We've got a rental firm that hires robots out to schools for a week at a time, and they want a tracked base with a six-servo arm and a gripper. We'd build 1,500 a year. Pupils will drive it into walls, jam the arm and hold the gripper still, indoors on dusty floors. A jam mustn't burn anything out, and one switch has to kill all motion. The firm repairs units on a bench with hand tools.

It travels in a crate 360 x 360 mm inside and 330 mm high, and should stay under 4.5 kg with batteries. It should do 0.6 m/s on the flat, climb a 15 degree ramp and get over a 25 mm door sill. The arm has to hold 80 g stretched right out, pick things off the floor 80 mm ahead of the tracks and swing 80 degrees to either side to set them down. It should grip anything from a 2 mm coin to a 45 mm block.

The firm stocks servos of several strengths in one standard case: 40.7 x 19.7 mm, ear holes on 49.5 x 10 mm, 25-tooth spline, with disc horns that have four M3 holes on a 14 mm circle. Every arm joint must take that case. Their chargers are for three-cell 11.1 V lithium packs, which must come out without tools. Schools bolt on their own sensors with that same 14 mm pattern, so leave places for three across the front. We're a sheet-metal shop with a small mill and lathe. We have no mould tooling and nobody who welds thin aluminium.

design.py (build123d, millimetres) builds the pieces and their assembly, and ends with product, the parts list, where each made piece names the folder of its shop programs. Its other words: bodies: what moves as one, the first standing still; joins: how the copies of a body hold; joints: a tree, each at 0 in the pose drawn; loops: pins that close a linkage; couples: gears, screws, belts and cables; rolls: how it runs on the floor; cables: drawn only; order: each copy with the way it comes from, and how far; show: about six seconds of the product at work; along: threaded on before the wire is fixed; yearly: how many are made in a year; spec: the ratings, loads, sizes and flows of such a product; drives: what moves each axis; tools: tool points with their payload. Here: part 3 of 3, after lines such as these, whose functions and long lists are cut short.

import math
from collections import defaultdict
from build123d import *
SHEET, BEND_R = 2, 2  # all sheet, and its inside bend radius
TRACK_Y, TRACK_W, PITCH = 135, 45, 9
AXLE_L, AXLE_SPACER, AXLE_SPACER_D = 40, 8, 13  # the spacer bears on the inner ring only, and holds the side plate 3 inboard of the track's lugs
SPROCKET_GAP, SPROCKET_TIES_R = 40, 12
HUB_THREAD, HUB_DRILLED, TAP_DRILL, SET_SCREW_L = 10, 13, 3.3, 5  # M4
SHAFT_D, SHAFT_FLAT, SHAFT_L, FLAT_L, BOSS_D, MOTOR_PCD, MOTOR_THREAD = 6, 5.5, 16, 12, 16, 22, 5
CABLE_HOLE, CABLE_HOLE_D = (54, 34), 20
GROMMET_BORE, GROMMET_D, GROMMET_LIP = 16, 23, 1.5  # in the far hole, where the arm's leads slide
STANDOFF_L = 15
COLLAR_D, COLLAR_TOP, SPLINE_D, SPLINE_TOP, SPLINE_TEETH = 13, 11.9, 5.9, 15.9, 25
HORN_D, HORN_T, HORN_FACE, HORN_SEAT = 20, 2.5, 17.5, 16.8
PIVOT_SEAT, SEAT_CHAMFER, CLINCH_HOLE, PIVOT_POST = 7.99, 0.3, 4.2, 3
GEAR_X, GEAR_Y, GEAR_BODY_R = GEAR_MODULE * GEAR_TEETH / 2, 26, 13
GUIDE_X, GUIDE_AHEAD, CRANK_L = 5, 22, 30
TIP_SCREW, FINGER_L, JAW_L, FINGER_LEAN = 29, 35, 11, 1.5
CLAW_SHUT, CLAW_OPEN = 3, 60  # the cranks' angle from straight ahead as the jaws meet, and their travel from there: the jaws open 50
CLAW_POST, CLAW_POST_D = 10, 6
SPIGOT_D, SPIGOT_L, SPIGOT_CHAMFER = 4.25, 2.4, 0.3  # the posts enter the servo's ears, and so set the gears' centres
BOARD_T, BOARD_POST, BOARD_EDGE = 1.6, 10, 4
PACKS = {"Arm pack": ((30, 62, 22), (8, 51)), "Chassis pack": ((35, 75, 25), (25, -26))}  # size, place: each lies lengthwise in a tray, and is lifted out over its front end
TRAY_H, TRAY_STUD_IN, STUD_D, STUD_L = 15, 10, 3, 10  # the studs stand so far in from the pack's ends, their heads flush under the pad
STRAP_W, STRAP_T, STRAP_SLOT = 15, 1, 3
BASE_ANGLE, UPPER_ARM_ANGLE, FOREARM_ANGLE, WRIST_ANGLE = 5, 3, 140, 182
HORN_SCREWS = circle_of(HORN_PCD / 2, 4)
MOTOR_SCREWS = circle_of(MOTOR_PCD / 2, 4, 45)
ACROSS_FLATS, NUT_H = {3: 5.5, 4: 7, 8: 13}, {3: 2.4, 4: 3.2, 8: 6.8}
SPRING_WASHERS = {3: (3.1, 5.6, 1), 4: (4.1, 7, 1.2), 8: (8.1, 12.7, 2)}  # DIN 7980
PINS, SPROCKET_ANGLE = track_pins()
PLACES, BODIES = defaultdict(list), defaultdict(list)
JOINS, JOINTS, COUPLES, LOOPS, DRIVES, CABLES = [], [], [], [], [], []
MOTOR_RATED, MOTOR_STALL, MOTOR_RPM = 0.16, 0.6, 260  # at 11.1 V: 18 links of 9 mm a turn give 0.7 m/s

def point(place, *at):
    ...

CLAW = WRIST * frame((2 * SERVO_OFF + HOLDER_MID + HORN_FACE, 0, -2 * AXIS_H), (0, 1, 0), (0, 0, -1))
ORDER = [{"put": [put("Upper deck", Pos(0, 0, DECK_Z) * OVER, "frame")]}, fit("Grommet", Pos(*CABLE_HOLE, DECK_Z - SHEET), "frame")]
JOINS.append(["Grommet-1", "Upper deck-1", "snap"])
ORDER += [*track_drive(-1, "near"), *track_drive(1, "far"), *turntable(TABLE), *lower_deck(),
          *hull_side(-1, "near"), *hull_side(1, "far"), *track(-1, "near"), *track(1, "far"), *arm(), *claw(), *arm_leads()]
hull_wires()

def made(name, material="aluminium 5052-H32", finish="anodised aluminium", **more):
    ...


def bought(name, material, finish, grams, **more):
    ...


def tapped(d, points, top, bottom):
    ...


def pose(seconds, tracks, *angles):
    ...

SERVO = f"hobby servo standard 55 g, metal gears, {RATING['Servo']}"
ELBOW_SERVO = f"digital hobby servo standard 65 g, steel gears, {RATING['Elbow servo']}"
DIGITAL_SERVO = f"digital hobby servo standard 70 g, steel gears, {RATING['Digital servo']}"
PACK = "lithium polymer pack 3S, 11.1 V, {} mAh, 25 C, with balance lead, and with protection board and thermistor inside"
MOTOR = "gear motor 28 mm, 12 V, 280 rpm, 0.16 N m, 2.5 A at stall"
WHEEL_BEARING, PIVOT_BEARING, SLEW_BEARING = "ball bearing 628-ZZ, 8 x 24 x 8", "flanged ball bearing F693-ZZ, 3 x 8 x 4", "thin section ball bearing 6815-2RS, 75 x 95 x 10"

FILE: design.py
SWITCH = "rectangular rocker switch 31 x 25, cut-out 28.5 x 22, 2-pole, 16 A"
SERIES = {"Servo": ("servo connector, 3 ways, 2.54 pitch, 3 A,", "black plastic", 0.3), "Pack": ("XT30 connector, 15 A,", "yellow plastic", 1),
          "Power": ("VH connector, 2 ways, 3.96 pitch, 10 A,", "white plastic", 0.7), "Link": ("XH connector, 5 ways, 2.5 pitch, 3 A,", "white plastic", 0.4),
          "Motor": ("XH connector, 2 ways, 2.5 pitch, 3 A,", "white plastic", 0.2)}
AXIS = [(0, 0)]

product = {
    "name": "Tracked chassis with six-servo arm",
    "yearly": 1500,
    "pieces": {
        **{k: v for name in ("Upper deck", "Lower deck", "Motor bracket", "Inner sprocket", "Outer sprocket", "Servo plate", "Bearing ring", "Horn spacer", "Drive disc", "Top disc",
                             "Shoulder riser", "Servo holder", "U-bracket", "L-bracket", "Switch bracket", "Arm pack tray", "Chassis pack tray") for k, v in made(name).items()},
        **{k: v for name in ("Side plate", "Claw flange", "Claw plate", "Drive crank", "Idler crank", "Guide link", "Finger plate") for k, v in made(name, "aluminium 6061-T6").items()},
        **made("Claw post", "aluminium 6061-T6", "plain aluminium", threads=tapped(3, AXIS, 0, CLAW_POST + SPIGOT_L)),
        **made("Sprocket hub", "brass C360", "brass"),
        **made("Idler bush", "brass C360", "brass"),
        **made("Floor pad", "foam", "black foam"),
        **made("End pad", "foam", "black foam"),
        **made("Servo board", "FR4", "green plastic"),
        **made("Motor board", "FR4", "green plastic"),
        **{f"{kind} {part}": bought(f"{series} {part}", "pa66", finish, grams) for kind, (series, finish, grams) in SERIES.items() for part in ("header", "plug")},
        "Servo socket": bought("servo extension socket, 3 ways, 3 A", "pa66", "black plastic", 0.6),
        "Pack socket": bought("XT30 connector, 15 A, cable socket", "pa66", "yellow plastic", 1),
        "Balance plug": bought("XH connector, 4 ways, 2.5 pitch, 3 A, plug of a 3S balance lead", "pa66", "white plastic", 0.3),
        "Arm pack": bought(PACK.format(900), "lithium polymer", "blue plastic", 78),
        "Chassis pack": bought(PACK.format(1500), "lithium polymer", "blue plastic", 125),
        **{f"{name} strap": bought(f"hook-and-loop battery strap {STRAP_W} x 200", "nylon webbing", "black fabric", 2, flexible=True) for name in PACKS},
        "Switch housing": bought(SWITCH, "pa66", "black plastic", 10.9),
        "Switch rocker": bought(SWITCH, "pa66", "black plastic", 3.6),
        "Grommet": bought(f"open rubber grommet for a {CABLE_HOLE_D} hole in {SHEET} sheet, bore {GROMMET_BORE}", "EPDM rubber", "black rubber", 1),
        "Lead tie": bought("twist tie, black", "pvc", "black plastic", 0.1, flexible=True),
        **{f"{name} tie": bought("miniature nylon tie, white", "pa66", "natural white nylon", 0.2, flexible=True) for name in ("Arm", "Socket", "Turntable", "Deck", "Post")},
        "Board standoff": bought("hexagon standoff M3 x 10, female-female, 5.5 across flats, brass", "brass", "brass", 1.8, threads=tapped(3, AXIS, 0, BOARD_POST)),
        "Track": bought(f"link track chain, {TRACK_W} wide, {len(PINS)} reinforced nylon links of {PITCH} pitch on steel pins", "PA6-GF30", "black plastic", 220),
        "Gear motor": bought(MOTOR, "steel", "grey zinc steel", 155, threads=tapped(3, MOTOR_SCREWS, 0, -MOTOR_THREAD)),
        "Motor shaft": bought(MOTOR, "steel C45", "steel", 5),
        "Servo case": bought(SERVO, "pa6, glass-filled", "black plastic", 53.5),
        "Servo output": bought(SERVO, "brass", "brass", 1.5, threads=tapped(3, AXIS, SPLINE_TOP, SPLINE_TOP - 6)),
        "Elbow servo case": bought(ELBOW_SERVO, "pa6, glass-filled", "black plastic", 63.5),
        "Elbow servo output": bought(ELBOW_SERVO, "steel", "steel", 1.5, threads=tapped(3, AXIS, SPLINE_TOP, SPLINE_TOP - 6)),
        "Digital servo case": bought(DIGITAL_SERVO, "pa6, glass-filled", "black plastic", 68.5),
        "Digital servo output": bought(DIGITAL_SERVO, "steel", "steel", 1.5, threads=tapped(3, AXIS, SPLINE_TOP, SPLINE_TOP - 6)),
        "Servo horn": bought("disc horn 20 mm, 25 teeth, aluminium", "aluminium", "plain aluminium", 2, threads=tapped(3, HORN_SCREWS, HORN_FACE, HORN_FACE - HORN_T)),
        "Wheel bearing inner ring": bought(WHEEL_BEARING, "bearing steel", "steel", 5),
        "Wheel bearing outer ring": bought(WHEEL_BEARING, "bearing steel", "steel", 12),
        "Pivot bearing inner ring": bought(PIVOT_BEARING, "bearing steel", "steel", 0.3),
        "Pivot bearing outer ring": bought(PIVOT_BEARING, "bearing steel", "steel", 0.6),
        "Slew bearing inner ring": bought(SLEW_BEARING, "bearing steel", "steel", 52),
        "Slew bearing outer ring": bought(SLEW_BEARING, "bearing steel", "steel", 62),
        "Slew bearing seals": bought(SLEW_BEARING, "steel", "black rubber", 33),
        "Sprocket standoff": bought("hexagon standoff M3 x 40, female-female, 5.5 across flats, brass", "brass", "brass", 8.2, threads=tapped(3, AXIS, 0, 8) + tapped(3, AXIS, SPROCKET_GAP, SPROCKET_GAP - 8)),
        "Turntable standoff": bought("hexagon standoff M4 x 15, female-female, 7 across flats, brass", "brass", "brass", 4.2, threads=tapped(4, AXIS, STANDOFF_L, 0)),
        **{f"Spacer {n}": bought(f"round spacer M3 x {n}, bore 3.2, outside 6, nylon", "pa6", "natural white nylon", 0.023 * n) for n in (2, 3)},
        **{f"Spring washer M{d}": bought(f"spring lock washer M{d}, DIN 7980, square section, {a} x {b} x {t}", "zinc steel", "zinc steel", g) for (d, (a, b, t)), g in zip(SPRING_WASHERS.items(), (0.1, 0.2, 1.1))},
        **{name: {"bought": f"ISO7045 {name[6:]}"} for name in PLACES if name.startswith("Screw M")},
        **{f"Nut M{d}": {"bought": f"ISO4032 M{d}"} for d in ACROSS_FLATS},

        "Screw M4x80": bought("pan head machine screw M4 x 80, DIN 7985", "zinc steel", "zinc steel", 7, threads=[{"male": True, "d": 4, "pitch": 0.7, "from": [0, 0, 0], "to": [0, 0, -80]}]),
        "Axle bolt": {"bought": f"ISO4017 M8x{AXLE_L}"},
        "Axle spacer": bought(f"aluminium round spacer M8 x {AXLE_SPACER}, plain, outside {AXLE_SPACER_D}", "aluminium", "plain aluminium", 1.7),
        "Set screw": {"bought": f"ISO4026 M4x{SET_SCREW_L}"},
        "Square nut M4": bought("square nut M4, DIN 557, 7 x 7 x 3.2", "zinc steel", "zinc steel", 0.9, threads=tapped(4, AXIS, 0, NUT_H[4])),
        "Thin nut M3": {"bought": "ISO4035 M3"},
        "Lock nut M3": {"bought": "ISO10511 M3"},
        "Clinch nut": {"bought": "CLINCH M3"},
        "Tray stud": {"bought": f"STUD M{STUD_D}x{STUD_L}"},
        "Pivot post": {"bought": f"STANDOFF M3x{PIVOT_POST}"},
        "Nylon washer": {"bought": "NYLON M3"},
        "Washer M3": {"bought": "ISO7089 M3"},
    },
    "bodies": BODIES,
    "joins": JOINS,
    "joints": JOINTS,
    "couples": COUPLES,
    "loops": LOOPS,
    "drives": DRIVES,
    "tools": [{"on": "Claw plate-1", "at": point(CLAW, 0, GEAR_Y + GUIDE_AHEAD + CRANK_L + TIP_SCREW, 0), "payload_kg": 0.08}],
    "order": ORDER,  # screws that have no spring washer or lock nut are set with medium threadlocker
    "rolls": {"along": [-1, 0, 0], "wheels": [[wheel, BODIES[wheel][0]] for wheel in ("near wheel 2", "near wheel 5", "far wheel 2", "far wheel 5")], "driven_by": "near wheel 5"},
    # Chassis rail: 3S pack, 11.1 V, 2.3 A at most; through the 3 A fuse and one pole of the switch to the motor board.
    #   Near motor: DRV8871 U1, on two 22 AWG wires through the near cable hole. Far motor: U2, through the far one. Each is limited to 1.14 A, or 6 W in a jammed motor.
    #   The motors have XH plugs and the switch has VH plugs, so that neither goes on the other's header.
    # Arm rail: 3S pack, 11.1 V; with all six servos stalled 8.5 A, and 9.5 A from an empty pack; through the 10 A fuse and the other pole to the servo board,
    #   which feeds the controller and three step-down converters of 6 V, 5 A each.
    #   Converter U1, 4 A at stall: base servo, through the deck's window; grip servo, on its lead and an extension down the far side of the arm.
    #   Converter U2, 4.9 A: elbow and wrist servos, on extensions likewise.
    #   Converter U3, 5 A: roll servo, likewise; shoulder servo, down behind the turntable and through the grommet to its extension.
    #   Each servo has a shunt and a current monitor, on an analogue input of its own. The controller closes the claw in small steps until its servo takes 0.5 A,
    #   and holds that: 4.5 N at each jaw, and 0.75 W of heat. Any servo that takes over half its stall current for 0.5 s is blocked: the controller takes its command back
    #   until the current falls, and sounds the buzzer. After 30 s over a third of stall it sets the load down and parks the arm.
    #   Should the controller fail, each servo's resettable fuse trips on a stall: at 1.5 A on the 2 A servos, and at 2.5 A on shoulder and elbow.
    #   The converters are off until the controller enables them. It reads the arm pack: at 10.5 V it sounds the buzzer; at 9.9 V it sets the load down,
    #   parks the arm and shuts the converters off until the next switch-on. It starts the servos one by one, the shoulder first.
    # Each pack reaches its board through an XT30 pair. With its strap undone it is lifted out of its tray, taken out at the open front and charged on a balance charger, by that plug and its balance lead.
    # The switch is the stop: it cuts both rails, and so all eight drives.
    # The wires are soldered to the switch's tabs and the motors' terminals.
    # Each servo has its driver and potentiometer inside, and takes a pulse from the controller on its white wire.
    #   At every header and extension, black is on pin 1 (ground), red on pin 2 (6 V) and white on pin 3.
    # The five-wire link takes the four bridge inputs and the common ground to the motor board. The controller has its Bluetooth radio on board.
    "cables": CABLES,
    "show": [
        pose(0.2, 0, 0, 0, 0, 0, 0, 0),
        pose(1.8, 360, -64, 66, -64, -56, -28, -CLAW_OPEN),
        pose(1.4, 360, -BASE_ANGLE, 163, -88, -15, 0, -CLAW_OPEN),
        pose(0.5, 360, -BASE_ANGLE, 163, -88, -15, 0, -20),
        pose(1.6, 180, 60, 95, -70, -10, 80, -20),
        pose(0.5, 180, 60, 95, -70, -10, 80, -CLAW_OPEN),
    ],
    "spec": {
        "size": [None, 315, None],
        "grams": 3550,
        "volts": 11.1,
        "loads": [{"joint": drive["joint"], "newton_metres": max(drive["peak"], MOTOR_STALL)} for drive in DRIVES],  # every drive at stall
    },
}
